**Kick-off: hand-operated probe positioner**

Our wafer-probing customers need a manual XYZ micropositioner with a magnetic base. It stands on a probe station's steel platen and sets one microwave probe on a chip's pads under a microscope. The operator works from behind and from the right, by hand only; there is no power, air or vacuum at that spot.

**Fixed by the station and probe**
- Probe seat: two M2.5 holes, 9.5 mm apart, facing up, 51 mm above the platen at mid travel.
- The probe's centreline lies 40 mm left of the base's middle, seen from behind, to clear the microscope bracket.
- Probe and connector weigh 0.15 kg. The stiff cable can pull 15 N sideways, 20 mm above the seat. The unit needs a place to anchor it.

**Targets**
- Travel at least 22 mm in X and Y, 11 mm in Z.
- Lost motion on reversal under 5 µm. Settings stay put when released.
- After touchdown the operator adds 50 to 75 µm of overtravel, and must be able to read it in steps of 25 µm or finer.
- Probe roll of at least ±3°, so that all tips touch together.
- Probe seat at least 80 mm ahead of the base throughout the travel.
- Area on the platen no more than 130 mm front to back and 110 mm wide; knobs and arm may overhang. Height under 135 mm, below the microscope body.
- Mass under 3 kg. One hand slides it into place with less than 75 N, yet the cable must not shift it.
- Clean-room air, wiped with isopropanol. Nothing may drip on the wafer.

**Business**
We plan 300 a year at a manufacturing cost of no more than 900 euros. We are a small precision machine shop. There is no money for moulds or press dies, and one fitter builds each unit.

The designer's answer:

**What the cable and the reach ask for**

The probe weighs only 1.5 N. The cable is the real load: 15 N sideways, 20 mm above the seat. The seat hangs far ahead of the base, so every small angle in the slides grows at the tips. Play matters more than strength.

I stack the axes: a base, a saddle moving in X, an upright block (the wedge) moving in Y, and a Z carriage on the wedge's front face with an arm bolted to it. A hinged arm would be simpler for Z. But with the hinge on the wedge's front, about 130 mm from the probe, 11 mm of travel tilts the probe by 11/130 rad, nearly 5°. A straight slide keeps the probe's attitude.

**Slides without play**

A plain dovetail is the cheap guide. With 0.01 mm of running play over the wedge's 68 mm length, the probe 160 mm ahead wanders 0.01 × 160/68 = 24 µm. That is about five times the lost motion allowed. I choose crossed rollers, 2 mm in diameter, running between V-grooved bars and preloaded so that no play is left. Each X cage holds 15 rollers, each Y cage 13 and each Z cage 7. Cages and rollers are bought. The bars are 440C, milled, hardened and ground, because line contact would dent anything soft.

Three set screws push one outer bar inward in X and Y. In Z a bronze gib with a 1 in 10 taper does it, held between a jack screw and a cap screw.

The four main blocks are milled from 6061-T6 and black anodised. Steel is ruled out by mass: a 117 x 100 x 17.6 mm base alone would weigh about 1.6 kg, over half the allowance. The wedge's back is cut away at 45°, which saves another 0.12 kg. The saddle is 78 mm long and travels 25.4 mm, 103.4 mm in all, so it stays over a 117 mm base.

The cost aim shapes the layout here. X and Y share one cross-section, so one knob block, one drive nut, one cover and one bed end plate serve both. Plates and covers are laser-cut sheet, and only the covers are bent; no die is needed.

**Turning fingers into microns**

Each axis has an M5 x 0.4 screw, so one degree of knob is 1.1 µm. The ordinary 0.8 pitch would double that. The lead angle is about 1.5°, far below the friction angle of steel on bronze, so the screw holds its setting. A nylon plug under a 4 N spring adds drag. The thread is left-hand, so clockwise feeds away from the knob: the top knob lowers the probe.

One turn is 0.4 mm. Sixteen divisions on the Z dial are 25 µm each, and half marks make it 12.5 µm.

A bought micrometer head for Z is tempting. But the wedge's top is already 94.8 mm above the platen, and 50 mm of upright barrel would end near 145 mm, over the limit. My own screw and low knob add 24.6 mm.

For backlash, a spring pushes a second nut away from the drive nut. It gives 2.4 N/mm × 7 mm = 17 N, more than the cable's 15 N. Four disc springs, about 33 N, take out the end play where each screw runs in its bronze bush. Screws are turned from 303 stainless and nuts are milled from phosphor bronze. Each drive nut sits in a groove 0.04 mm wider than itself, which squares it to the screw. A shoulder on the screw and a ring on its tip end the travel, so the axial force of a stop stays within the screw and its nuts.

**Holding the platen, yet sliding by hand**

Four pot magnets pull about 190 N together. With 25 N of weight and friction of 0.15 to 0.3, the base slides at 32 to 65 N. They sit in the corners on 99 x 82 mm, 64 mm from the middle. The same pull from one 60 mm disc in the centre would act at a mean radius of 20 mm and resist a twist a third as well. The middle of the sole is relieved for the same reason. With no switch, the unit slides off over the platen's edge, or a blade twisted in a notch in the front of the sole frees it, lifting the probe away from the wafer.

The cable anchors on the wedge. Left free on an oily platen, it would turn the base at about 10 N at the probe seat, less than the 15 N it can pull, and a bare hole is too easily left unused. So a clamp sits on the wedge's left side: a milled nylon bar with a V-groove, held by one M4 screw. It rocks on its lower edge and takes cables 3.5 to 5 mm thick. The brief gives no thickness, so that range is my assumption. The groove lies above the screw, so that the cable passes over the arm's rib. The wedge's right side has a spare M4 hole.

**An arm that bends left**

The probe line is 40 mm off centre, but the wedge's half width is only 34 mm, so a straight arm would start beside its support. I sweep the arm left from a 63.5 mm wide flange. Its web is 12.7 mm thick. Taking 45 mm of width and 110 mm of length, the probe's 1.5 N bends it by 1.5 × 110³ / (3 × 69,000 × 7,680), about 1.3 µm, before counting the rib on top and the slots below. Two dowels and four M4 screws locate and hold it.

**Rolling the probe**

The mount turns on a hardened 5 mm pin. A micrometer pushing directly on it, 16.5 mm from the axis, would give 1.7° a turn and stand beside the probe under the microscope. I put the micrometer back at the flange and use a see-saw lever with arms of 65 and 20.6 mm. That gives 0.55° a turn. The bought head's 6.5 mm range makes ±3.6°.

A spring returns the mount: about 13 N/mm × 4.8 mm = 63 N, at 10.7 mm from the axis, or 670 N mm. The cable's moment is 15 × 26.7 = 400 N mm. Mount, lever and lever foot are milled 6061, anodised dark grey. The contacts run on hardened pins.

**Building it**

The inner bars go on their beds first. The Z carriage goes onto the wedge, then its cages, gib, top plate and screw drive. The wedge goes onto the saddle, and the saddle onto the base, in the same way. Key holes through base and saddle let the fitter tighten the preloaded bars from below. The arm is built aside and bolted on. The cable clamp follows. Magnets are bonded late, so that they collect no chips.

**Check against the brief**

- Travel: met, 25.4, 25.4 and 12.7 mm against 22, 22 and 11.
- Lost motion under 5 µm: to be tested under the cable's pull; a nut spring 10% weak leaves only 15 N, and may have to be stiffer.
- Settings stay put: self-locking by calculation; to be tested with the cable on.
- Overtravel reading: met, 12.5 µm marks against 25.
- Roll: met, ±3.6° against ±3°. At the end of the range a spring 10% weak only just returns the mount against the cable, so each spring's load must be measured.
- Probe seat: met, two M2.5 holes at 9.5 mm, 51.2 mm up, 39.9 mm left at mid travel.
- Reach: met, 89 mm with X fully back, against 80.
- Platen area: met, 117 x 100 mm against 130 x 110.
- Height: met, 119.4 mm against 135.
- Mass: met by estimate, 2.5 kg against 3.
- Sliding force: estimated at up to 65 N; to be tested.
- Cable must not shift it: met by estimate at the anchor, about 25 N on an oily platen at the worst ends of travel. Missed for an unanchored cable on an oily platen: the base turns at about 10 N at the probe seat, against about 20 N when dry. Users must clamp the cable and keep the platen dry; the clamp comes fitted to the wedge. Whether the customers accept that rule is still to be asked. The clamped cable's 15 N pull on an oily platen is to be tested.
- Cable anchor: met, a clamp on the wedge's left side and a spare M4 hole on its right.
- Use by hand from behind and right: met, X knob at the back, Y knob on the right, Z knob and micrometer facing up.
- Clean-room use: the slides stay back over the platen, but both arm pivots carry a thin film of grease; to be tested. Resistance to isopropanol isn't shown: the glues have yet to be chosen for it.
- Cost: not costed; machining, bought parts and fitting hours must be priced for 300 a year against 900 euros before release.

Other weak spots: the micrometer may have to push with 27 N, so I specify a head for 39 N, and no supplier has confirmed that rating; one must before I order. Levering the unit off by its arm brings the Z rollers close to denting their bars, so the instructions must forbid it. Resetting the Y preload means taking the saddle off the base.

design.py (build123d, millimetres) builds the pieces and their assembly, and ends with product, the parts list, where each made piece names the folder of its shop programs. Its other words: bodies: what moves as one, the first standing still; joins: how the copies of a body hold; joints: a tree, each at 0 in the pose drawn; stops: copies that meet at the end of a range; couples: gears, screws, belts and cables; followers: pushed along until they touch; springs: their two ends; order: each copy with the way it comes from, and how far; show: about six seconds of the product at work; carries: the load of its use; yearly: how many are made in a year; spec: the ratings, loads, sizes and flows of such a product; tools: tool points with their payload; tolerances: datums, sizes and fits that matter, by piece. Part 1 of 3:

FILE: design.py
"""Manual XYZ probe micropositioner: magnetic base, three crossed-roller slides, swept arm with probe roll."""
import math
from collections import namedtuple
from dataclasses import dataclass

from build123d import *


# ---- Stack
BASE_L, BASE_W, BASE_H = 117, 100, 17.6
GAP = 0.6  # between a bed and its carriage; the inner ways stand on a pad of this height
SADDLE_L, SADDLE_H, SADDLE_CHAMFER = 78, 20.2, 1.5  # a carriage's height counts from its bed
SADDLE_X = 59.4
WEDGE_W, WEDGE_H, WEDGE_KNEE, WEDGE_SLOPE = 68, 57, 20.3, 45
WEDGE_REAR, WEDGE_FRONT = 38.8, 31.8  # from the middle of the Y slide
WEDGE_BROW = (WEDGE_H - WEDGE_KNEE) / math.tan(math.radians(WEDGE_SLOPE)) - WEDGE_REAR
WEDGE_Y = -5.6
CABLE_HOLE, CABLE_HOLE_DEPTH, CABLE_HOLE_SINK = 16, 8, 0.4  # M4 for a cable clamp, from the wedge's front and top
CLAMP_L, CLAMP_W, CLAMP_T, CLAMP_HOLE = 28, 12, 8, 4.8  # the wide hole lets it rock on its lower edge, to grip a cable 3.5 to 5 thick
CLAMP_GROOVE = 8, 4  # up from the screw, so that the cable passes over the arm's rib, and depth
Z_CARRIAGE_L, Z_CARRIAGE_W, Z_CARRIAGE_H, Z_CARRIAGE_CHAMFER = 37.5, 61, 20, 1
Z_CARRIAGE_DROP, Z_BED_L = 28, 54  # down from the wedge's top
XY_TRAVEL, Z_TRAVEL = 25.4, 12.7
LEAD_IN = 0.3  # chamfer at the mouth of a seat and at a shaft's end

# ---- Crossed-roller guides
WAY_GAP = 1
ROLLER_D, ROLLER_L, ROLLER_PITCH = 2, 1.8, 4
VEE_DEPTH = ROLLER_D / math.sqrt(2) - WAY_GAP / 2
CAGE_T, CAGE_H, CAGE_PLAY, CAGE_END = 0.75, 5.5, 0.06, 3
RELIEF_W, RELIEF_DEPTH = 0.4, 1  # in the groove's root: it frees the grinding wheel and holds grease
WAY_CHAMFER, WAY_END_CHAMFER, VEE_LEAD_IN = 0.2, 0.4, 1.7  # a countersink at each end of a groove leads the rollers in
WAY_SET_BACK = 0.5  # the X and Y inner ways and their covers end short of the bed, so that knob block and end plate seat on the bed alone
WAY_SCREW_HOLD, PRELOAD_SCREW_L, PRELOAD_THREAD = 4.7, 6, 7
PRELOAD_ROOM = 0.3  # behind the outer way that the preload screws set, so that it can be backed off
KEY_HOLE_D = 3.2  # through base and saddle, to tighten that way once it is preloaded
Z_WAY_SCREW_D, Z_WAY_SCREW_L, Z_WAY_GRIP = 3, 12, 7  # the Z outer ways are tapped, and tightened from the carriage's front
Z_WAY_FLOAT = 0.3  # on the diameter of those screws' holes, so that the way can follow the gib's whole range
GIB_L, GIB_T, GIB_TAPER, GIB_TRAVEL = 29.5, 4.1, 10, 3  # a gib of 1 in 10 backs the left Z outer way, and takes up 0.3 each way
GIB_HEAD_T, GIB_HEAD_W, GIB_ROOT, GIB_ROOM = 3, 7.7, 1.2, (7, 8.1)
GIB_SCREW_AT, GIB_SCREW_D, GIB_SCREW_L, GIB_SCREW_HOLE = 5.5, 2, 12, 2.7  # draws the gib in as far as the jack screw lets it
JACK_Z, JACK_D, JACK_L = 6.6, 2.5, 10  # a set screw in the gib's ear stands on the pocket's floor: it stops the gib, and backs it out
GIB_EAR, GIB_EAR_ROOM = (4.4, 8.8), (5.2, 9.1)  # width and height
GIB_SCREW_HOLD = GIB_SCREW_L + GIB_TRAVEL - GIB_ROOM[0]

# ---- Sheet pieces
COVER_T, COVER_L, COVER_RISE, COVER_CROWN, COVER_BEND = 0.46, 31, 1.3, 9.3, 0.5
COVER_SLOPE = 35
COVER_SCREW = (13.5, 15.3)  # from the ways' ends and the bed's middle
COVER_SCREW_L, COVER_SCREW_HOLD, WAY_COVER_HOLE = 16, 7.6, 3.2  # through the inner ways into the bed
PLATE_T, PLATE_CLEAR = 0.76, 0.4
PLATE_SCREW_HOLD = 5.3
SADDLE_PLATE_SCREW, WEDGE_PLATE_SCREW, Z_PLATE_SCREW = (30.4, 8.2), (24.1, 14), (21, 10.5)  # across, up
WEDGE_PLATE_H, WEDGE_PLATE_CORNER, PLATE_ROUNDING = 20.2, 6.5, 1.5
BED_PLATE_T, BED_PLATE_DROP = 0.91, 4.4
FOIL_T = 0.3
LABEL_W, LABEL_H, LABEL_MARGIN = 38, 9.4, 1.2

# ---- Screw drives
LEAD_D, LEAD = 5, 0.4  # left-hand: clockwise feeds away from the knob, 0.025 for each of the dial's 16 divisions, thread
SHANK_D, THREAD_RELIEF = 6, 1.5  # the shank's shoulder ends the travel toward the knob
JOURNAL_D, JOURNAL_PLAY, JOURNAL_FLAT, JOURNAL_FLAT_L = 4, 0.03, 0.4, 4.5
COLLAR_D, COLLAR_T, CENTRE_DEPTH = 7.5, 2, 2.6
WASHER_D, WASHER_T, WASHER_PLAY = 8, 0.5, 0.06  # DIN 988 shim rings
DISC_SPRING = (8, 4.2, 0.2, 0.45)  # DIN 2093 C 8: diameter, bore, thickness and height unloaded
COLLAR_SPRINGS, COLLAR_SPRING_ROOM = 4, 1.3  # 33 N draw the circlip against the bush's flange, as the Z carriage's weight does
PTFE_D, PTFE_BORE, PTFE_T, PTFE_ROOM = 9, 4.3, 0.8, 9.5  # a sliding washer on each end of the bush
GROOVE_D, GROOVE_W = 3.8, 0.5  # for a DIN 471 circlip
CIRCLIP_T, CIRCLIP_W, CIRCLIP_LUG, CIRCLIP_GAP, CIRCLIP_HOLE = 0.4, 0.9, (1.7, 2.2), 0.8, 1
BLOCK_T, BLOCK_SCREW_PITCH, Z_BLOCK_STEP = 13, 20.4, 1
BLOCK_RECESS = 5  # for the collar, its springs and two washers
BLOCK_SCREW_L, BLOCK_SCREW_HOLD = 16, 4.6
BLOCK_SCREW_SEAT = BLOCK_SCREW_L - BLOCK_SCREW_HOLD
BUSH_D, BUSH_PRESS, BUSH_CHAMFER = 6, 0.03, 0.2
BUSH_FLANGE_D, BUSH_FLANGE_T, BUSH_FLANGE_ROOM = 7.5, 1, 7.8
BUSH_PROUD = 0.1  # of the aluminium round it, so that the thrust is taken on bronze
BUSH_CLOSES = 0.02  # the press fit takes this off its bore
PLUG_D, PLUG_BORE, PLUG_WINDOW, PLUG_L, SET_SCREW_L, DRAG_THREAD = 2.4, 2.5, 2.7, 14, 4, 7
DRAG_SPRING = dict(wire=0.3, outer=2.3, active_coils=6, free_length=6.5, fitted_length=4)  # 4 N on each drag plug, whatever its wear
Z_PLUG_AT, Z_PLUG_L = (5, 6), 5  # from the lead screw; this plug stands upright and presses on the dial's back
NUT_W, NUT_L, NUT_CLEAR, NUT_PLAY = 7.4, 10, 0.3, 0.05
NUT_FLANGE_T, NUT_FLANGE_END, NUT_KEY_W, NUT_SCREWS = 4, -10.4, 3, (-3.2, -8.1)
NUT_SCREW_HOLD, Z_NUT_SCREW_HOLD = 4, 3.5
NUT_TOP, NUT_SEAT_L, NUT_FIT = 12, 32, 0.04  # a close groove in its carriage squares each drive nut to the screw
NUT_FLANK = 0.01  # plus or minus, on each flank of nut and groove
Z_NUT_AT, Z_NUT_SCREWS, Z_NUT_SEAT = 2.5, (-5.3, -0.1), 16.5
BACKLASH_NUT_L = 5
NUT_SPRING = dict(wire=0.7, outer=7, active_coils=4, free_length=14, fitted_length=7)  # 17 N, more than the cable pulls
BACKLASH_REACH = NUT_SPRING["fitted_length"] + BACKLASH_NUT_L
NUT_KEY_L, NUT_KEY_LEAD_IN = 15, 0.8  # the backlash nut is on its key before its spring begins to press
STOP_RING_D, STOP_RING_BORE, STOP_RING_T = 7, 2.7, 1.9  # on each screw's tip: it ends the travel away from the knob
STOP_SCREW_D, STOP_SCREW_L = 2.5, 6
STOP_SCREW_HOLD = STOP_SCREW_L - STOP_RING_T

# Places along a lead screw, outward from the bed's end
BLOCK_FACE = BED_PLATE_T + BLOCK_T
RECESS_FLOOR = BED_PLATE_T + BLOCK_RECESS
BUSH_END, BUSH_FACE = RECESS_FLOOR - BUSH_PROUD, BLOCK_FACE + BUSH_PROUD
BUSH_SEAT = BUSH_FACE - BUSH_FLANGE_T
PTFE_SEATS = (BUSH_END - PTFE_T, BUSH_FACE)
WASHER_SEATS = (PTFE_SEATS[0] - WASHER_T, PTFE_SEATS[1] + PTFE_T)
THRUST_FACE = WASHER_SEATS[0] - COLLAR_SPRING_ROOM
KNOB_SEAT = WASHER_SEATS[1] + WASHER_T + CIRCLIP_T  # the groove's outer flank; the knob goes on up to the circlip
DRAG_AT, KNOB_SCREW_AT, JOURNAL_END = 9.2, 18.4, 21.2

# ---- Knobs: diameter, length, depth of the recess for the washers, radius of the front edge
Knob = namedtuple("Knob", "d length recess rounding")
X_KNOB, Y_KNOB, Z_KNOB = Knob(24.8, 10.7, 0.5, 0.7), Knob(38.6, 9.5, 1, 1.2), Knob(24.8, 10.4, 1.5, 0.7)
KNOB_CHAMFER = 0.6
KNURL_MODULE, KNURL_DEPTH, KNURL_CREST, KNURL_ROOT = 0.3, 0.62, 0.22, 0.13
CREST_CLEAR = 0.05  # the turned edges run out this far over the crests
KNOB_TAPPED, KNOB_SCREW_HOLE = 8, 3.2  # the radius to which the set screw has thread, and the hole beyond it
DISC_D, DISC_RECESS = 22.2, 0.8
DIAL_D, DIAL_H, DIAL_TICKS, TICK_LENGTHS = 23.5, 6.3, 32, (2.1, 2.9)
TICK_D, TICK_DEPTH = 0.8, 0.15
DIAL_BACK = KNOB_SEAT - Z_KNOB.recess
INDEX_L, INDEX_W = 4, 0.4

# ---- Pot magnets
MAGNET_D, MAGNET_H, MAGNET_SEAT = 9, 3, 3.1  # each pulls about 48 N in its cup: enough for the cable, and a hand still slides the base
CUP_D, CUP_H, CUP_BORE, CUP_SEAT, CUP_SUNK, GLUE_PLAY = 13.9, 6, 11, 0.5, 0.1, 0.1
CUP_POCKET = 6.3  # deeper than the cup, which is bonded with its rim on a shim of CUP_SUNK
CUP_PITCH, SOLE_RELIEF = (99, 82), (90, 0.3)  # cups in the corners and a hollow middle: the sole grips where it best resists a twist
PRY_Y, PRY_L, PRY_W, PRY_H = -20, 9, 12, 2  # a blade twisted in this notch in the sole's front edge breaks the magnets' hold, probe upward

# ---- Arm
FLANGE_T, FLANGE_W, FLANGE_H = 9.5, 63.5, 44
FLANGE_DROP = 28.3  # its lower edge, under the middle of the Z carriage
FLANGE_SCREWS = [(y, z) for y in (-25.6, 10) for z in (23, 39)]  # the swept rib covers the lever's side of the flange, so that pair stands at its root
FLANGE_GRIP, FLANGE_SCREW_HOLD = 4, 6
ARM_PIN_PITCH, ARM_PIN_Z, ARM_PIN_L, ARM_PIN_PROUD, ARM_PIN_HOLE = 51.2, 31, 10, 4, 3.03  # two dowels locate the arm
ARM_L, WEB_T, RIGHT_SWEEP, LEFT_SWEEP = 97.3, 12.7, 29, 22
SWEEP_BLEND = 8  # where the left edge leaves the flange
RIB_W, RIB_INSET, RIB_FILLET, RIB_SLOPE = 9.5, 11.6, 6.35, (2, 71)  # the slope's ends, along the left edge

# ---- Probe roll
MICROMETER_AT, MICROMETER_SEAT, SPOT_FACE_D = 9, 31.5, 12.7
STEM_D, STEM_L, STEM_PITCH, SPINDLE_D, SPINDLE_LEAD, SPINDLE_CROWN = 6, 6, 0.5, 3.5, 0.5, 3
SLEEVE_D, SLEEVE_L, THIMBLE_BORE = 7, 14, 7.2
THIMBLE_EDGE, THIMBLE_BARREL = (3.9, 6), (4.5, 9.5)  # radius and height over the seat
THIMBLE_CAP = [(4.2, 27.6), (2.4, 28), (2.2, 29), (1.2, 29.7), (0, 29.7)]
GRIP_D, GRIP_Z, DIAMONDS, DIAMOND_ROWS, DIAMOND_W, DIAMOND_H = 9.3, (18, 26.8), 22, 12, 0.9, 0.3
SCALE_RANGE, SCALE_TICKS, SCALE_TICK_L, SCALE_TICK_W, SCALE_DEPTH = 6.5, 25, 1.5, 0.15, 0.15
LEVER_W, LEVER_TAIL_W, LEVER_TAIL, LEVER_KNEE, LEVER_NOSE, LEVER_CORNER = 17, 6, 3, 40, 100, 7
LEVER_PIVOT = 74  # arms of 3.15 to 1: the micrometer pushes with 16 N, and 27 N against the cable at the range's end
PIVOT_LOCK_AT = 4.5  # a set screw in the arm's top bears on the lever's pin, this far in from the edge
FOOT_W, FOOT_H, FOOT_REBATE, FOOT_GRIP, FOOT_SCREW_HOLD, FOOT_ROOM = 8, 8, 1.5, 2.8, 5.2, (10, 12)
PIN_D, PIN_L, PIN_HOLE, PIN_ROOM = 3, 20, 2.98, 1  # a blind hole is deeper than its pin by PIN_ROOM
ANVIL_LIFT, NOSE_PIN_L, NOSE_PIN_DEPTH, NOSE_PIN_CLEAR = 1, 24, 10, 0.75
PIVOT_D, PIVOT_HOLE = 5, 4.98  # hardened dowels in reamed holes: both pivot pins in the arm, and the nose pin in the lever
PIVOT_L, PIVOT_DEPTH = 24, 8.5
PIVOT_SCREW_L, PIVOT_SCREW_FLANGE = 6, (6.9, 0.7)  # it seats on the pin's tapped end, and keeps the disc springs on
PIVOT_WASHER_D, PIVOT_ROOM = 10, 10.4  # a DIN 988 shim ring on the arm's side, and the counterbore outside
PIVOT_SPRING = (10, 5.2, 0.25, 0.55)  # DIN 2093 C 10, unloaded
PIVOT_SPRINGS, PIVOT_SPRING_ROOM = 4, 1.8  # 37 N against end play
PIVOT_BUSH_D, PIVOT_PLAY = 6.5, 0.05  # the play on the pin once the bush is pressed in
PIVOT_FLANGE_D, PIVOT_FLANGE_ROOM = 8.5, 8.8
PIVOT_END, PIVOT_GAP, PIVOT_BUSH_SEAT = PIVOT_L - PIVOT_DEPTH, WASHER_T + BUSH_PROUD, WASHER_T + BUSH_FLANGE_T  # out from the arm
PIVOT_BUSH_END = PIVOT_END - PIVOT_SPRING_ROOM
PIVOT_FLOOR = PIVOT_BUSH_END - BUSH_PROUD
ROLL_AXIS = (39.9, 6)  # on the arm's end face
MOUNT_L, MOUNT_TIP, MOUNT_RIGHT, MOUNT_LEFT = 17.5, 7, 19, 20.5
MOUNT_TOP = WEB_T - ROLL_AXIS[1]
PROBE_SCREW_D, BLANKING_SCREW_L = 2.5, 3
PROBE_HOLES_AT, PROBE_HOLE_PITCH, PROBE_BODY_T, PROBE_SCREW_HOLD = 11.5, 9.5, 4.5, 3.5  # two-hole microwave probe mount
CONTACT_AT, CONTACT_HEAD = (4.3, 16.5), (4.7, 1.4, 2)  # the mount screw's domed head: diameter, height, flat on top
CONTACT_SCREW_D, CONTACT_SCREW_L, CONTACT_SLOT, NOTCH_ROOF = 3, 5.5, (0.8, 0.7), 4.5
CONTACT_TIP_D, CONTACT_TIP_L, CONTACT_CROWN, CONTACT_NECK = 2.3, 1, 5, 1.1  # its hardened tip is ground to a sphere, and rides on the nose pin
TONGUE_L, TONGUE_W, TONGUE_T, TONGUE_CLEAR, TONGUE_ROOT = 10.8, 10.6, 3.5, 1.6, 1.3
MOUNT_SPRING = dict(wire=1.2, outer=8.6, active_coils=4, free_length=15.1, fitted_length=10.3)  # returns the mount against the cable and the friction of both pivots
TONGUE_Y, SPRING_AT, SPRING_POCKET_D, SPRING_SEAT = 10.7, -5.5, 9, 2.3
NOTCH_FROM, NOTCH_W = 13.6, 7  # room under the mount screw for the lever's nose pin

# ---- Metric screws: pitch, clearance hole, counterbore, cap head, cap key
SCREWS = {2: (0.4, 2.4, 4.2, 3.8, 1.5), 2.5: (0.45, 2.9, 5, 4.5, 2), 3: (0.5, 3.4, 6, 5.5, 2.5), 4: (0.7, 4.5, 7.5, 7, 3)}
BUTTON_HEADS = {2.5: (4.7, 1.4, 1.5), 3: (5.7, 1.65, 2)}  # diameter, height, key
SET_SCREW_KEYS = {2.5: 1.3, 3: 1.5}
BUTTON_RIM, BUTTON_DOME = 0.15, 0.6  # a button head's rim in heights, and its dome's radius in diameters
HEAD_SUNK = 0.2

SIDES = (-1, 1)
UP, DOWN = (0, 0, 1), (0, 0, -1)
STANDING = (Align.CENTER, Align.CENTER, Align.MIN)
HANGING = (Align.CENTER, Align.CENTER, Align.MAX)


def facing(point, outward, x_dir=None):
    """A place on a face, with its z pointing out of the work."""
    return Plane(origin=point, x_dir=x_dir, z_dir=outward).location


def lifted(z):
    return Pos(0, 0, z)


def about(size, middle=0):
    return middle - size / 2, middle + size / 2


@dataclass(frozen=True)
class Section:
    """The cross-section of a slide: y across it, z up from its bed."""
    way_face: float  # the grooved face of the inner ways
    way_w: float
    way_h: float
    way_screw: float
    way_holes: float  # from the grooved face
    land_h: float
    channel_floor: float
    ceiling: float
    lead_y: float
    lead_z: float
    nut_w: float  # with the key, if that lies beside the backlash nut
    block_y: float
    block_w: float
    block_z: tuple
    block_screw: tuple

    @property
    def vee_z(self):
        return GAP + self.way_h / 2

    @property
    def way_top(self):
        return GAP + self.way_h

    @property
    def pocket(self):
        return self.way_face + WAY_GAP + self.way_w

    @property
    def way_seats(self):
        return -self.pocket, self.pocket + PRELOAD_ROOM

    @property
    def nut_y(self):
        return self.lead_y - (self.nut_w - NUT_W) / 2

    @property
    def channel_w(self):
        return self.nut_w + 2 * NUT_CLEAR


WIDE = Section(way_face=18.8, way_w=8, way_h=8, way_screw=2.5, way_holes=4, land_h=4, channel_floor=0.6, ceiling=11,
               lead_y=6, lead_z=4.6, nut_w=NUT_W + NUT_KEY_W, block_y=0, block_w=38, block_z=(-5, 13.1), block_screw=(BLOCK_SCREW_PITCH / 2, -1.7))
NARROW = Section(way_face=13.7, way_w=6.5, way_h=6, way_screw=2, way_holes=3.3, land_h=2.5, channel_floor=-2, ceiling=7.3,
                 lead_y=2.4, lead_z=2, nut_w=NUT_W, block_y=2.4, block_w=32, block_z=(-6.8, 11.8), block_screw=(BLOCK_SCREW_PITCH / 2, -3))


@dataclass(frozen=True)
class Slide:
    """One axis. Its frame lies on the bed at the knob's end, with x along the travel."""
    frame: Location
    section: Section
    bed_l: float
    bed_holes: tuple  # count and pitch in an inner way
    carriage_l: float
    carriage_holes: tuple
    middle: float  # of the travel
    at: float  # where the carriage stands
    travel: float
    rollers: int
    plate_screw: tuple
    nut_at: float = 0  # from the carriage's middle

    @property
    def carriage(self):
        return self.frame * Pos(self.at, 0, 0)

    @property
    def inner_way_l(self):
        return self.bed_l - (2 * WAY_SET_BACK if self.section is WIDE else 0)

    @property
    def range(self):
        return [round(self.middle + side * self.travel / 2 - self.at, 2) for side in SIDES]

    @property
    def screw_ends(self):
        """The lead screw's shoulder and tip, which the nuts reach at the ends of the travel."""
        near, far = about(self.travel + NUT_L, self.middle + self.nut_at)
        return near - BACKLASH_REACH, far


QUARTER_TURN, TURNED_OVER = Rot(0, 0, 90), Rot(180, 0, 0)
X_BED = lifted(BASE_H)
Y_BED = Pos(0, -BASE_W / 2, SADDLE_H) * QUARTER_TURN  # on the saddle
Z_BED = facing((WEDGE_FRONT, 0, WEDGE_H), (1, 0, 0), DOWN)  # on the wedge
SADDLE = X_BED * Pos(SADDLE_X, 0, 0)
WEDGE = SADDLE * Pos(0, WEDGE_Y, SADDLE_H)

X_SLIDE = Slide(X_BED, WIDE, BASE_L, (4, 24), SADDLE_L, (3, 25.4), BASE_L / 2, SADDLE_X, XY_TRAVEL, 15, SADDLE_PLATE_SCREW)
Y_SLIDE = Slide(SADDLE * Y_BED, WIDE, BASE_W, (4, 19), WEDGE_W, (3, 22.2), BASE_W / 2, BASE_W / 2 + WEDGE_Y, XY_TRAVEL, 13, WEDGE_PLATE_SCREW)
Z_SLIDE = Slide(WEDGE * Z_BED, NARROW, Z_BED_L, (3, 17), Z_CARRIAGE_L, (3, 10), Z_CARRIAGE_DROP, Z_CARRIAGE_DROP, Z_TRAVEL, 7, Z_PLATE_SCREW, Z_NUT_AT)
LEVEL_SLIDES = (X_SLIDE, Y_SLIDE)
SLIDES = (X_SLIDE, Y_SLIDE, Z_SLIDE)

ARM_SEAT = facing((FLANGE_DROP, 0, Z_CARRIAGE_H), (-1, 0, 0), UP)  # on the Z carriage
ARM = Z_SLIDE.carriage * ARM_SEAT
LEFT_EDGE = Pos(FLANGE_T, FLANGE_W / 2, 0) * Rot(0, 0, LEFT_SWEEP)  # on the arm; the lever's frame
MOUNT_SEAT = Pos(ARM_L, *ROLL_AXIS)  # on the arm
LEVER, MOUNT = ARM * LEFT_EDGE, ARM * MOUNT_SEAT

# Places in the lever's frame
MICROMETER = Pos(MICROMETER_AT, -RIB_INSET, MICROMETER_SEAT)
ANVIL = Pos(MICROMETER_AT, -RIB_INSET, ANVIL_LIFT)
FOOT = Pos(MICROMETER_AT, PIVOT_GAP + FOOT_REBATE, 0)
FOOT_SCREW = FOOT * facing((0, FOOT_GRIP, FOOT_H / 2), (0, 1, 0))
LEVER_AXLE = facing((LEVER_PIVOT, 0, WEB_T / 2), (0, 1, 0))
CONTACT_TIP = (LEFT_EDGE.inverse() * MOUNT_SEAT * Pos(*CONTACT_AT, MOUNT_TOP - CONTACT_SCREW_L)).position
NOSE_PIN = facing((CONTACT_TIP.X, PIVOT_GAP, CONTACT_TIP.Z - PIVOT_D / 2), (0, -1, 0))
PIVOT_LOCK, PIVOT_LOCK_WALL = Pos(LEVER_PIVOT, -PIVOT_LOCK_AT, WEB_T), (WEB_T - PIVOT_D) / 2

# Places in the mount's frame
MOUNT_AXLE = facing((0, 0, 0), (1, 0, 0))
CONTACT_SCREW = Pos(*CONTACT_AT, MOUNT_TOP)
PROBE_HOLES = [Pos(PROBE_HOLES_AT, side * PROBE_HOLE_PITCH / 2, MOUNT_TOP) for side in SIDES]
SPRING_FOOT = Pos(SPRING_AT, TONGUE_Y, TONGUE_T - SPRING_SEAT - ROLL_AXIS[1])
SPRING_HEAD = SPRING_FOOT * lifted(MOUNT_SPRING["fitted_length"])


# ---- Places that holes and the parts in them share
def row(count, pitch):
    return [(k - (count - 1) / 2) * pitch for k in range(count)]


def inner_ways(slide):
    s = slide.section
    return [Pos(slide.bed_l / 2, side * s.way_face, s.vee_z) * Rot(0, 0, 90 - side * 90) for side in SIDES]


def outer_ways(slide):
    s = slide.section
    return [Pos(0, side * (s.way_face + WAY_GAP), s.vee_z) * Rot(180, 0, 90 - side * 90) for side in SIDES]


def way_holes(section, holes, z):
    return [Pos(x, -section.way_holes, z) for x in row(*holes)]


def way_screws(section, holes):
    return way_holes(section, holes, section.way_h / 2 - section.way_screw - HEAD_SUNK)


def groove_ends(length):
    return [facing((x, 0, 0), (0, 1, 0)) for x in about(length)]


def bed_way_holes(slide):
    return [way * hole for way in inner_ways(slide) for hole in way_holes(slide.section, slide.bed_holes, -slide.section.way_h / 2)]


def carriage_way_holes(slide):
    return [way * hole for way in outer_ways(slide) for hole in way_holes(slide.section, slide.carriage_holes, -slide.section.way_h / 2)]


def cages(slide):
    s = slide.section
    return [Pos((slide.middle + slide.at) / 2, side * (s.way_face + WAY_GAP / 2), s.vee_z) * Rot(90, 0, 0) for side in SIDES]


def rollers(slide):
    return [Pos(x, 0, 0) * Rot(45 * (-1) ** k, 0, 0) for k, x in enumerate(row(slide.rollers, ROLLER_PITCH))]


def preload_points(slide):
    return [facing((x, slide.section.pocket, slide.section.vee_z), (0, 1, 0)) for x in row(*slide.carriage_holes)]


def key_holes(slide):
    """Under the screws of the preloaded way. The saddle has room for two, and the wedge is pushed to either side to bring its screws over them."""
    count, pitch = slide.carriage_holes
    y = WIDE.way_face + WAY_GAP + WIDE.way_holes
    return [Pos(slide.middle + x, y, 0) for x in row(count if slide is X_SLIDE else count - 1, pitch)]


def on_taper(x):
    """A point of the gib's back, from its head."""
    return x, GIB_T - x / GIB_TAPER


def end_face(x, side):
    """An end of a bed or carriage: x across it, y up, z out."""
    return facing((x, 0, 0), (side, 0, 0), (0, side, 0))


def carriage_ends(slide):
    return [end_face(side * slide.carriage_l / 2, side) for side in SIDES]


def pair(across, up):
    return [Pos(side * across, up, 0) for side in SIDES]


def plate_holes(slide):
    return [end * hole for end in carriage_ends(slide) for hole in pair(*slide.plate_screw)]


def end_plate_holes(slide):
    return [end_face(slide.bed_l, 1) * hole for hole in pair(*WIDE.block_screw)]


def covers(slide):
    return [Pos(WAY_SET_BACK, 0, WIDE.way_top), Pos(slide.bed_l - WAY_SET_BACK, 0, WIDE.way_top) * Rot(0, 0, 180)]


def cover_holes():
    return [Pos(COVER_SCREW[0], side * COVER_SCREW[1], COVER_T) for side in SIDES]


def way_cover_holes(length):
    return [Pos(side * (length / 2 - COVER_SCREW[0]), COVER_SCREW[1] - WIDE.way_face, WIDE.way_h / 2) for side in SIDES]


def bed_cover_holes(slide):
    return [cover * hole * lifted(-COVER_T - WIDE.way_h) for cover in covers(slide) for hole in cover_holes()]


KNOB_END = end_face(0, -1)
NUT_HOLES = [facing((0, y, NUT_TOP), DOWN) for y in NUT_SCREWS]
Z_NUT_HOLES = [Pos(x, NARROW.lead_y, NUT_TOP) for x in Z_NUT_SCREWS]
Z_NUT_SEATS = [Pos(x, NARROW.lead_y, Z_NUT_SEAT) for x in Z_NUT_SCREWS]
Z_WAY_SEATS = [hole * TURNED_OVER * lifted(Z_WAY_GRIP) for hole in carriage_way_holes(Z_SLIDE)]
FLANGE_HOLES = [facing((0, y, z), (1, 0, 0)) for y, z in FLANGE_SCREWS]  # in the arm's frame
ARM_PINS = [facing((0, y, ARM_PIN_Z), (1, 0, 0)) for y in about(ARM_PIN_PITCH)]

# Places in the gib's frame: x from its head down the way's back, y out from that
GIB = Pos(Z_CARRIAGE_L / 2 - GIB_TRAVEL - GIB_L, NARROW.pocket, GAP)  # on the Z carriage
GIB_SCREW, GIB_THREAD = (facing((x, GIB_SCREW_AT, NARROW.way_h / 2), (-1, 0, 0)) for x in (0, GIB_ROOM[0]))
JACK_HOLE, JACK_TIP = (facing((x, GIB_SCREW_AT, JACK_Z), (-1, 0, 0)) for x in (0, GIB_ROOM[0]))
GIB_MOUTH = GIB_L + GIB_TRAVEL - Z_CARRIAGE_L
GIB_OUTLINE = [(0, 0), (GIB_L, 0), on_taper(GIB_L), on_taper(GIB_HEAD_T), (GIB_HEAD_T, GIB_HEAD_W), (0, GIB_HEAD_W)]
GIB_POCKET = [(GIB_MOUTH, 0), (GIB_L + GIB_TRAVEL, 0), on_taper(GIB_L + GIB_TRAVEL), on_taper(GIB_ROOM[0]), GIB_ROOM, (GIB_MOUTH, GIB_ROOM[1])]
EAR_SIDES, EAR_WALLS = about(GIB_EAR[0], GIB_SCREW_AT), about(GIB_EAR_ROOM[0], GIB_SCREW_AT)
EAR_POCKET = [(GIB_MOUTH, EAR_WALLS[0]), *[(GIB_ROOM[0], y) for y in EAR_WALLS], (GIB_MOUTH, EAR_WALLS[1])]

# Slots: place, length, width, depth
PRY_SLOT = Pos(BASE_L, PRY_Y, 0) * TURNED_OVER, 2 * PRY_L, PRY_W, PRY_H
NUT_SLOT = lifted(WIDE.ceiling) * QUARTER_TURN * TURNED_OVER, NUT_SEAT_L, NUT_L + NUT_FIT, NUT_TOP - WIDE.ceiling
FOOT_SLOT = LEFT_EDGE * Pos(MICROMETER_AT, 0, 0) * QUARTER_TURN * TURNED_OVER, 2 * RIB_INSET + FOOT_ROOM[0], *FOOT_ROOM
TONGUE_SLOT = Pos(ARM_L, ROLL_AXIS[0] + TONGUE_Y, 0) * TURNED_OVER, *(size + TONGUE_CLEAR for size in (2 * TONGUE_L, TONGUE_W, TONGUE_T))
NOTCH_SLOT = Pos(PIVOT_GAP + MOUNT_L / 2, NOTCH_FROM + NOTCH_W / 2, -ROLL_AXIS[1]) * TURNED_OVER, MOUNT_L + NOTCH_W, NOTCH_W, WEB_T - NOTCH_ROOF
REBATE_SLOT = FOOT * Pos(-FOOT_W / 2, -FOOT_W / 2, 0) * TURNED_OVER, 3 * FOOT_W + 1, FOOT_W, FOOT_H


def nut_channel(slide):
    """It runs right through the bed, so that a key reaches the stop screw from the far end."""
    s = slide.section
    return (0, slide.bed_l + s.channel_w), about(s.channel_w, s.nut_y), (s.land_h, s.channel_floor)


def block_holes(section):
    return [KNOB_END * hole for hole in pair(*section.block_screw)]


def on_lead(section, out):
    """A place on the lead screw's axis, outward from the bed's end; x points to the knob's set screw."""
    return facing((-out, section.lead_y, section.lead_z), (-1, 0, 0), DOWN if section is WIDE else (0, 1, 0))


def drag_line(section):
    """From the face that a drag plug presses on, the journal or the dial's back, out along the plug."""
    if section is WIDE:
        return facing((-DRAG_AT, WIDE.lead_y, WIDE.lead_z), (0, -1, 0)) * lifted((JOURNAL_D - JOURNAL_PLAY) / 2)
    return Pos(0, *Z_PLUG_AT) * on_lead(NARROW, DIAL_BACK) * TURNED_OVER


def drag_depth(section):
    """From the mouth of the drag screw's hole to the face that its plug presses on."""
    if section is WIDE:
        return WIDE.lead_y + (WIDE.block_w - JOURNAL_D + JOURNAL_PLAY) / 2
    return DIAL_BACK - BED_PLATE_T


def nut_face(slide):
    """The drive nut's face toward the knob, where its spring stands."""
    return slide.carriage * on_lead(slide.section, NUT_L / 2 - slide.nut_at)


def screw_tip(slide):
    return slide.frame * on_lead(slide.section, -slide.screw_ends[1]) * TURNED_OVER


def spring_stack(count, room):
    """Disc springs rim to rim. They are drawn unloaded, and reach into what they press on."""
    return [lifted(room / 2 + z) * Rot(180 * (k + 1), 0, 0) for k, z in enumerate(row(count, room / count))]


# ---- Features
def slab(x, y, z, at=Location(), mode=Mode.ADD):
    """A box between two values on each axis."""
    with Locations(at * Pos(sum(x) / 2, sum(y) / 2, sum(z) / 2)):
        Box(*(abs(b - a) for a, b in (x, y, z)), mode=mode)


def bore(place, d, depth):
    with Locations(place):
        Cylinder(d / 2, depth, align=HANGING, mode=Mode.SUBTRACT)


def drill(place, d, depth):
    bore(place, d, depth)
    with Locations(place * lifted(-depth)):
        Cone(0, d / 2, 0.3 * d, align=HANGING, mode=Mode.SUBTRACT)


def countersink(place, d, size=LEAD_IN):
    with Locations(place):
        Cone(d / 2, d / 2 + size, size, align=HANGING, mode=Mode.SUBTRACT)


def tap_depths(d, hold):
    """Thread and core hole for a screw that enters by hold."""
    pitch = SCREWS[d][0]
    return hold + 1.5 * pitch, hold + 3.5 * pitch


def tap(place, d, hold):
    thread_depth, core_depth = tap_depths(d, hold)
    bore(place, d, thread_depth)
    drill(place, d - SCREWS[d][0], core_depth)


def counterbore(seat, d, above, below, wider=0):
    """Room for a cap screw whose head bears at seat."""
    bore(seat * lifted(above), SCREWS[d][2] + wider, above)
    bore(seat, SCREWS[d][1] + wider, below)


def slot(place, length, width, depth):
    with BuildSketch(Plane(place), mode=Mode.PRIVATE) as outline:
        SlotOverall(length, width)
    extrude(outline.sketch, amount=-depth, mode=Mode.SUBTRACT)


def profile(points, plane=Plane.XY):
    with BuildSketch(plane, mode=Mode.PRIVATE) as outline:
        with BuildLine():
            Polyline(*points, close=True)
        make_face()
    return outline.sketch


def turned(points):
    revolve(profile(points, Plane.XZ), Axis.Z)


def sagitta(radius, d):
    return radius - math.sqrt(radius ** 2 - d ** 2 / 4)


def turned_with_arc(points, radius):
    """An arc closes the outline, from its first point to its last."""
    with BuildSketch(Plane.XZ, mode=Mode.PRIVATE) as outline:
        with BuildLine():
            Polyline(*points)
            RadiusArc(points[0], points[-1], radius)
        make_face()
    revolve(outline.sketch, Axis.Z)


def knurl_teeth(d):
    return round(d / KNURL_MODULE) - 2


def knurl_outline(d):
    """The crests and roots of a straight knurl."""
    step = 180 / knurl_teeth(d)
    lands = [(d / 2, KNURL_CREST), (d / 2 - KNURL_DEPTH, KNURL_ROOT)] * knurl_teeth(d)
    return [Vector(r, y).rotate(Axis.Z, k * step) for k, (r, land) in enumerate(lands) for y in about(land)]


def diamond_knurl(d, z):
    """Staggered rings of points on a barrel between two heights."""
    with BuildPart(mode=Mode.PRIVATE) as diamond:
        Wedge(DIAMOND_W, DIAMOND_H, DIAMOND_W, *[DIAMOND_W / 2] * 4, rotation=(0, 45, 0))
    rings = [lifted(sum(z) / 2 + rise) * Rot(0, 0, 180 * k / DIAMONDS) for k, rise in enumerate(row(DIAMOND_ROWS, math.pi * d / DIAMONDS / 2))]
    with Locations(*rings), PolarLocations(d / 2 + DIAMOND_H / 4, DIAMONDS):
        add(diamond.part, rotation=(0, 0, -90))


def hex_socket(z, key, depth):
    with BuildSketch(Plane.XY.offset(z), mode=Mode.PRIVATE) as socket:
        RegularPolygon(key / 2, 6, major_radius=False)
    extrude(socket.sketch, amount=-depth, mode=Mode.SUBTRACT)


def bed_features(slide, at):
    """Pad and locating land for the inner ways, the nut's channel, and the knob block's holes."""
    s, length = slide.section, (0, slide.bed_l)
    slab(length, about(2 * s.way_face), (0, GAP), at)
    slab(length, about(2 * (s.way_face - s.way_w)), (0, s.land_h), at)
    slab(*nut_channel(slide), at, Mode.SUBTRACT)
    for hole in bed_way_holes(slide):
        tap(at * hole, s.way_screw, WAY_SCREW_HOLD)
    for hole in block_holes(s):
        tap(at * hole, 2.5, BLOCK_SCREW_HOLD)


def level_bed_features(slide, at):
    """An X or Y bed also has key holes, covers and an end plate."""
    bed_features(slide, at)
    for hole in key_holes(slide):
        bore(at * hole, KEY_HOLE_D, at.position.Z)
    for hole in bed_cover_holes(slide):
        tap(at * hole, 3, COVER_SCREW_HOLD)
    for hole in end_plate_holes(slide):
        tap(at * hole, 2.5, PLATE_SCREW_HOLD)


def carriage_features(slide, at=Location()):
    """Channel and seats for the outer ways, and the end plates' holes."""
    s, length = slide.section, about(slide.carriage_l)
    slab(length, s.way_seats, (0, s.way_top), at, Mode.SUBTRACT)
    slab(length, about(2 * (s.way_face + WAY_GAP)), (0, s.ceiling), at, Mode.SUBTRACT)
    for hole in plate_holes(slide):
        tap(at * hole, 3, PLATE_SCREW_HOLD)


def level_carriage_features(slide, side_at, at=Location()):
    """An X or Y carriage has preload holes in its face at side_at, and its nut in a groove across the channel's roof."""
    carriage_features(slide, at)
    for hole in carriage_way_holes(slide):
        tap(at * hole, WIDE.way_screw, WAY_SCREW_HOLD)
    slot(at * NUT_SLOT[0], *NUT_SLOT[1:])
    wall = side_at - WIDE.pocket
    for place in preload_points(slide):
        bore(at * place * lifted(wall), 3, wall)
        bore(at * place * lifted(wall), SCREWS[3][1], wall - PRELOAD_THREAD)
    for hole in NUT_HOLES:
        tap(at * hole, 2.5, NUT_SCREW_HOLD)


# ---- Stack
def cup_places():
    return [facing((BASE_L / 2 + x, y, CUP_SUNK), DOWN) for x in row(2, CUP_PITCH[0]) for y in row(2, CUP_PITCH[1])]


SOLE = facing((BASE_L / 2, 0, 0), DOWN)


def cable_holes():
    return [facing((WEDGE_FRONT - CABLE_HOLE, side * WEDGE_W / 2, WEDGE_H - CABLE_HOLE), (0, side, 0), UP) for side in SIDES]


CLAMP = WEDGE * cable_holes()[1]  # on the wedge's left side, with x up and y forward


def make_base():
    with BuildPart() as base:
        slab((0, BASE_L), about(BASE_W), (0, BASE_H))
        level_bed_features(X_SLIDE, X_BED)
        bore(SOLE, *SOLE_RELIEF)
        slot(*PRY_SLOT)
        for cup in cup_places():
            bore(cup * lifted(CUP_SUNK), CUP_D + GLUE_PLAY, CUP_POCKET)
            countersink(cup * lifted(CUP_SUNK), CUP_D + GLUE_PLAY)
    return base.part


def make_saddle():
    with BuildPart() as saddle:
        slab(about(SADDLE_L), about(BASE_W), (GAP, SADDLE_H))
        chamfer(saddle.edges().filter_by(Axis.Y).group_by(Axis.Z)[-1], SADDLE_CHAMFER)
        level_carriage_features(X_SLIDE, BASE_W / 2)
        level_bed_features(Y_SLIDE, Y_BED)
    return saddle.part


def make_wedge():
    with BuildPart() as wedge:
        with BuildSketch(Plane.XZ):
            Polygon((-WEDGE_REAR, GAP), (WEDGE_FRONT, GAP), (WEDGE_FRONT, WEDGE_H), (WEDGE_BROW, WEDGE_H), (-WEDGE_REAR, WEDGE_KNEE), align=None)
        extrude(amount=WEDGE_W / 2, both=True)
        level_carriage_features(Y_SLIDE, WEDGE_REAR, QUARTER_TURN)
        bed_features(Z_SLIDE, Z_BED)
        for hole in cable_holes():
            tap(hole, 4, CABLE_HOLE_DEPTH)
            countersink(hole, 4, CABLE_HOLE_SINK)
    return wedge.part


def make_cable_clamp():
    """It seats on z = 0, and the cable lies along y."""
    (low, high), (up, deep) = about(CLAMP_L), CLAMP_GROOVE
    with BuildPart() as clamp:
        outline = profile([(low, 0), (up - deep, 0), (up, deep), (up + deep, 0), (high, 0), (high, CLAMP_T), (low, CLAMP_T)], Plane.XZ)
        extrude(outline, amount=CLAMP_W / 2, both=True)
        bore(lifted(CLAMP_T), CLAMP_HOLE, CLAMP_T)
    return clamp.part


def make_z_carriage():
    with BuildPart() as carriage:
        slab(about(Z_CARRIAGE_L), about(Z_CARRIAGE_W), (GAP, Z_CARRIAGE_H))
        chamfer(carriage.edges().filter_by(Axis.Y).group_by(Axis.Z)[-1], Z_CARRIAGE_CHAMFER)
        carriage_features(Z_SLIDE)
        slab(about(Z_CARRIAGE_L), about(NUT_W + NUT_FIT, NARROW.nut_y), (0, NUT_TOP), mode=Mode.SUBTRACT)
        for seat in Z_NUT_SEATS:
            counterbore(seat, 2, Z_CARRIAGE_H, Z_NUT_SEAT)
        for seat in Z_WAY_SEATS:
            counterbore(seat, Z_WAY_SCREW_D, Z_CARRIAGE_H, Z_WAY_GRIP, Z_WAY_FLOAT)
        with BuildSketch(Plane(GIB)) as pocket:
            Polygon(*GIB_POCKET, align=None)
            fillet(pocket.vertices().group_by(Axis.X)[1], GIB_ROOT)
        extrude(amount=NARROW.way_h, mode=Mode.SUBTRACT)
        with BuildSketch(Plane(GIB)) as ear_pocket:
            Polygon(*EAR_POCKET, align=None)
            fillet(ear_pocket.vertices().group_by(Axis.X)[-1], GIB_ROOT)
        extrude(amount=GIB_EAR_ROOM[1], mode=Mode.SUBTRACT)
        tap(GIB * GIB_THREAD, GIB_SCREW_D, GIB_SCREW_HOLD)
        for hole in FLANGE_HOLES:
            tap(ARM_SEAT * hole, 4, FLANGE_SCREW_HOLD)
        for hole in ARM_PINS:
            drill(ARM_SEAT * hole, PIN_HOLE, ARM_PIN_L - ARM_PIN_PROUD + PIN_ROOM)
    return carriage.part


# ---- Guides
def way(section, length, holes, covered=False, tapped=False):
    """A hardened bar with a 90 degree groove in its face y = 0."""
    half = section.way_h / 2
    with BuildPart() as bar:
        with BuildSketch(Plane.YZ):
            Polygon((-section.way_w, -half), (0, -half), (0, -VEE_DEPTH), (-VEE_DEPTH, 0), (0, VEE_DEPTH), (0, half), (-section.way_w, half), align=None)
        extrude(amount=length / 2, both=True)
        corners = bar.edges().filter_by(Axis.X).group_by(Axis.Z)
        chamfer(corners[0] + corners[-1], WAY_CHAMFER)
        slab(about(length), (-RELIEF_DEPTH, 0), about(RELIEF_W), mode=Mode.SUBTRACT)
        for end in groove_ends(length):
            countersink(end, 0, VEE_LEAD_IN)
        with BuildSketch(), Locations(*pair(length / 2, 0)):
            RegularPolygon(WAY_END_CHAMFER, 4)
        extrude(amount=half, both=True, mode=Mode.SUBTRACT)
        if tapped:
            for hole in way_holes(section, holes, half):
                bore(hole, Z_WAY_SCREW_D, section.way_h)
        else:
            for seat in way_screws(section, holes):
                counterbore(seat, section.way_screw, section.way_h, section.way_h)
        if covered:
            for hole in way_cover_holes(length):
                bore(hole, WAY_COVER_HOLE, section.way_h)
    return bar.part


def make_x_inner_way():
    return way(WIDE, X_SLIDE.inner_way_l, X_SLIDE.bed_holes, covered=True)


def make_x_outer_way():
    return way(WIDE, X_SLIDE.carriage_l, X_SLIDE.carriage_holes)


def make_y_inner_way():
    return way(WIDE, Y_SLIDE.inner_way_l, Y_SLIDE.bed_holes, covered=True)


def make_y_outer_way():
    return way(WIDE, Y_SLIDE.carriage_l, Y_SLIDE.carriage_holes)


def make_z_inner_way():
    return way(NARROW, Z_SLIDE.inner_way_l, Z_SLIDE.bed_holes)


def make_z_outer_way():
    return way(NARROW, Z_SLIDE.carriage_l, Z_SLIDE.carriage_holes, tapped=True)

def make_z_gib():
    """A screw through its head draws it in behind the way, and locks it against the jack screw in its ear."""
    with BuildPart() as gib:
        with BuildSketch() as outline:
            Polygon(*GIB_OUTLINE, align=None)
            fillet(outline.vertices().sort_by_distance(on_taper(GIB_HEAD_T))[0], GIB_ROOT)
        extrude(amount=NARROW.way_h)
        slab((0, GIB_HEAD_T), EAR_SIDES, (0, GIB_EAR[1]))
        bore(GIB_SCREW, GIB_SCREW_HOLE, GIB_ROOM[0])
        bore(JACK_HOLE, JACK_D, GIB_ROOM[0])
    return gib.part


def cage(slide):
    """A bought strip. Each pocket closes over two rims of its roller, and keeps it captive at its slant."""
    with BuildPart() as strip:
        Box((slide.rollers - 1) * ROLLER_PITCH + 2 * CAGE_END, CAGE_H, CAGE_T)
        with Locations(*rollers(slide)):
            Cylinder((ROLLER_D + CAGE_PLAY) / 2, ROLLER_L + CAGE_PLAY, mode=Mode.SUBTRACT)
    return strip.part


def make_x_cage():
    return cage(X_SLIDE)


def make_y_cage():
    return cage(Y_SLIDE)


def make_z_cage():
    return cage(Z_SLIDE)


# ---- Covers and plates
def make_way_cover():
    slope = math.radians(COVER_SLOPE)
    foot, mitre = COVER_CROWN + COVER_RISE / math.tan(slope), COVER_T * math.tan(slope / 2)
    under = [(COVER_CROWN, COVER_RISE), (foot, 0), (WIDE.way_face, 0)]
    over = [(WIDE.way_face, COVER_T), (foot + mitre, COVER_T), (COVER_CROWN + mitre, COVER_RISE + COVER_T)]
    with BuildPart() as cover:
        with BuildSketch(Plane.YZ) as hat:
            Polygon(*under, *over, *[(-y, z) for y, z in reversed(under + over)], align=None)
            for corners, radius in (((under[0], over[1]), COVER_BEND), ((under[1], over[2]), COVER_BEND + COVER_T)):
                fillet([v for v in hat.vertices() if any(math.dist((abs(v.X), v.Y), c) < 0.001 for c in corners)], radius)
        extrude(amount=COVER_L)
        for hole in cover_holes():
            bore(hole, SCREWS[3][1], COVER_T)
    return cover.part


def carriage_plate(slide, width, top, corner=0):
    """Closes a carriage's end round the inner ways, and keeps the cages in."""
    with BuildPart() as plate:
        with BuildSketch() as outline:
            with Locations((0, GAP)):
                Rectangle(width, top - GAP, align=(Align.CENTER, Align.MIN))
            if corner:
                chamfer(outline.vertices().group_by(Axis.Y)[-1], corner)
                fillet(outline.vertices().sort_by(Axis.Y)[2:], PLATE_ROUNDING)
            Rectangle(2 * (slide.section.way_face + PLATE_CLEAR), 2 * slide.section.ceiling, mode=Mode.SUBTRACT)
            with Locations(*pair(*slide.plate_screw)):
                Circle(SCREWS[3][1] / 2, mode=Mode.SUBTRACT)
        extrude(amount=PLATE_T)
    return plate.part


def make_saddle_plate():
    return carriage_plate(X_SLIDE, BASE_W, SADDLE_H - SADDLE_CHAMFER)


def make_wedge_plate():
    return carriage_plate(Y_SLIDE, 2 * WEDGE_FRONT, WEDGE_PLATE_H, WEDGE_PLATE_CORNER)


def make_z_carriage_plate():
    return carriage_plate(Z_SLIDE, Z_CARRIAGE_W, Z_CARRIAGE_H - Z_CARRIAGE_CHAMFER)


def bed_plate(pierced):
    """Closes the ends of the inner ways."""
    with BuildPart() as plate:
        with BuildSketch():
            with Locations((0, -BED_PLATE_DROP)):
                Rectangle(2 * WIDE.way_face, WIDE.way_top + BED_PLATE_DROP, align=(Align.CENTER, Align.MIN))
            with Locations(*pair(*WIDE.block_screw)):
                Circle(SCREWS[2.5][1] / 2, mode=Mode.SUBTRACT)
            if pierced:
                with Locations((-WIDE.lead_y, WIDE.lead_z)):
                    Circle(SHANK_D / 2 + NUT_CLEAR, mode=Mode.SUBTRACT)
        extrude(amount=BED_PLATE_T)
    return plate.part


def make_bed_end_plate():
    return bed_plate(pierced=False)


def make_block_plate():
    return bed_plate(pierced=True)


def make_label():
    with BuildPart() as label:
        with BuildSketch():
            RectangleRounded(LABEL_W, LABEL_H, 0.5)
        extrude(amount=FOIL_T)
    return label.part


# ---- Screw drives
Z_BLOCK_FOOT = about(NARROW.block_w - 2 * Z_BLOCK_STEP, NARROW.block_y), (NARROW.block_z[0] + Z_BLOCK_STEP, 0)
INDEX_LINES = [Pos(-BLOCK_FACE, y, NARROW.lead_z) for y in about(NARROW.block_w - INDEX_L, NARROW.block_y)]


def knob_block(section):
    with BuildPart() as block:
        slab((-BLOCK_FACE, -BED_PLATE_T), about(section.block_w, section.block_y), section.block_z)
        if section is NARROW:  # a foot, in place of a block plate
            slab((-BED_PLATE_T, 0), *Z_BLOCK_FOOT)
        bore(on_lead(section, BLOCK_FACE), BUSH_D, BLOCK_T)
        bore(on_lead(section, RECESS_FLOOR), PTFE_ROOM, RECESS_FLOOR)
        bore(on_lead(section, BUSH_FACE), BUSH_FLANGE_ROOM, BUSH_FLANGE_T)
        countersink(on_lead(section, BUSH_SEAT), BUSH_D)
        for hole in block_holes(section):
            counterbore(hole * lifted(BLOCK_SCREW_SEAT), 2.5, BLOCK_T, BLOCK_T)
        mouth = drag_line(section) * lifted(drag_depth(section))
        bore(mouth, PLUG_BORE, drag_depth(section))
        bore(mouth, 3, DRAG_THREAD)
    return block.part


def make_knob_block():
    return knob_block(WIDE)


def make_z_knob_block():
    with BuildPart() as block:
        add(knob_block(NARROW))
        with Locations(*[line * Rot(0, 45, 0) for line in INDEX_LINES]):  # the dial is read against these
            Box(INDEX_W / math.sqrt(2), INDEX_L, INDEX_W / math.sqrt(2), mode=Mode.SUBTRACT)
    return block.part


def flanged_bush(inner, outer, flange, length):
    """The flange seats on z = 0, and takes the thrust."""
    with BuildPart() as bush:
        Cylinder((outer + BUSH_PRESS) / 2, length, align=STANDING)
        chamfer(bush.edges().sort_by(Axis.Z)[-1], BUSH_CHAMFER)
        Cylinder(flange / 2, BUSH_FLANGE_T, align=HANGING)
        Hole((inner + BUSH_CLOSES) / 2)
    return bush.part


def make_bush():
    with BuildPart() as bush:
        add(flanged_bush(JOURNAL_D, BUSH_D, BUSH_FLANGE_D, BUSH_SEAT - BUSH_END))
        bore(facing((0, -BUSH_D, BUSH_SEAT - DRAG_AT), (0, -1, 0)), PLUG_WINDOW, BUSH_D)
    return bush.part


def lead_screw(slide):
    """The collar's thrust face lies on z = 0, and the journal stands up from it."""
    shoulder, end = (-THRUST_FACE - x for x in slide.screw_ends)
    r, root, journal, top = LEAD_D / 2, LEAD_D / 2 - LEAD_IN, (JOURNAL_D - JOURNAL_PLAY) / 2, JOURNAL_END - THRUST_FACE
    centre_hole = [(0, end + CENTRE_DEPTH), (CENTRE_DEPTH * math.tan(math.radians(30)), end)]
    relief = [(r, shoulder - THREAD_RELIEF), (root, shoulder - THREAD_RELIEF), (root, shoulder), (SHANK_D / 2, shoulder)]
    collar = [(SHANK_D / 2, -COLLAR_T), (COLLAR_D / 2, -COLLAR_T), (COLLAR_D / 2, 0)]
    flank = KNOB_SEAT - THRUST_FACE
    groove = [(journal, flank - GROOVE_W), (GROOVE_D / 2, flank - GROOVE_W), (GROOVE_D / 2, flank), (journal, flank)]
    with BuildPart() as screw:
        turned([*centre_hole, (root, end), (r, end + LEAD_IN), *relief, *collar, (journal, 0), *groove, (journal, top - LEAD_IN), (journal - LEAD_IN, top), (0, top)])
        slab((JOURNAL_D / 2 - JOURNAL_FLAT, JOURNAL_D), about(JOURNAL_D), (top - JOURNAL_FLAT_L, top), mode=Mode.SUBTRACT)
        tap(lifted(end) * TURNED_OVER, STOP_SCREW_D, STOP_SCREW_HOLD)
    return screw.part


def make_x_lead_screw():
    return lead_screw(X_SLIDE)


def make_y_lead_screw():
    return lead_screw(Y_SLIDE)


def make_z_lead_screw():
    return lead_screw(Z_SLIDE)


def make_drive_nut():
    near, far = about(WIDE.nut_w, WIDE.nut_y)
    low, high = about(NUT_W, WIDE.lead_z)
    with BuildPart() as nut:
        slab(about(NUT_L), (near, far), (low, NUT_TOP))
        slab(about(NUT_L), (NUT_FLANGE_END, near), (NUT_TOP - NUT_FLANGE_T, NUT_TOP))
        slab((-NUT_L / 2 - NUT_KEY_L, -NUT_L / 2), (near, near + NUT_KEY_W - NUT_PLAY), (low, high))  # keeps the backlash nut from turning
        chamfer(nut.edges().group_by(Axis.X)[0].sort_by(Axis.Y)[-1], NUT_KEY_LEAD_IN)
        bore(on_lead(WIDE, NUT_L / 2), LEAD_D, NUT_L)
        for hole in NUT_HOLES:
            bore(hole * lifted(NUT_FLANGE_T), SCREWS[2.5][1], NUT_FLANGE_T)
    return nut.part


def make_z_drive_nut():
    low, face, across = NARROW.lead_z - NUT_W / 2, Z_NUT_AT - NUT_L / 2, about(NUT_W, NARROW.lead_y)
    with BuildPart() as nut:
        slab(about(NUT_L, Z_NUT_AT), across, (low, NUT_TOP))
        slab((face - NUT_KEY_L, face), across, (low + NUT_W + NUT_PLAY, NUT_TOP))  # keeps the backlash nut from turning
        chamfer(nut.edges().group_by(Axis.X)[0].sort_by(Axis.Z)[0], NUT_KEY_LEAD_IN)
        bore(on_lead(NARROW, -face), LEAD_D, NUT_L)
        for hole in Z_NUT_HOLES:
            tap(hole, 2, Z_NUT_SCREW_HOLD)
    return nut.part


def make_backlash_nut():
    with BuildPart() as nut:
        with BuildSketch():
            Rectangle(NUT_W, NUT_W)
            Circle(LEAD_D / 2, mode=Mode.SUBTRACT)
        extrude(amount=BACKLASH_NUT_L)
    return nut.part


def ring(outer, inner, length):
    with BuildPart() as part:
        with BuildSketch():
            Circle(outer / 2)
            Circle(inner / 2, mode=Mode.SUBTRACT)
        extrude(amount=length)
    return part.part


def rod(d, length, edge=0, align=STANDING):
    with BuildPart() as part:
        Cylinder(d / 2, length, align=align)
        if edge:
            chamfer(part.edges().filter_by(GeomType.CIRCLE), edge)
    return part.part


def coil(spring):
    return ring(spring["outer"], spring["outer"] - 2 * spring["wire"], spring["fitted_length"])


def make_stop_ring():
    return ring(STOP_RING_D, STOP_RING_BORE, STOP_RING_T)


def make_nut_spring():
    return coil(NUT_SPRING)
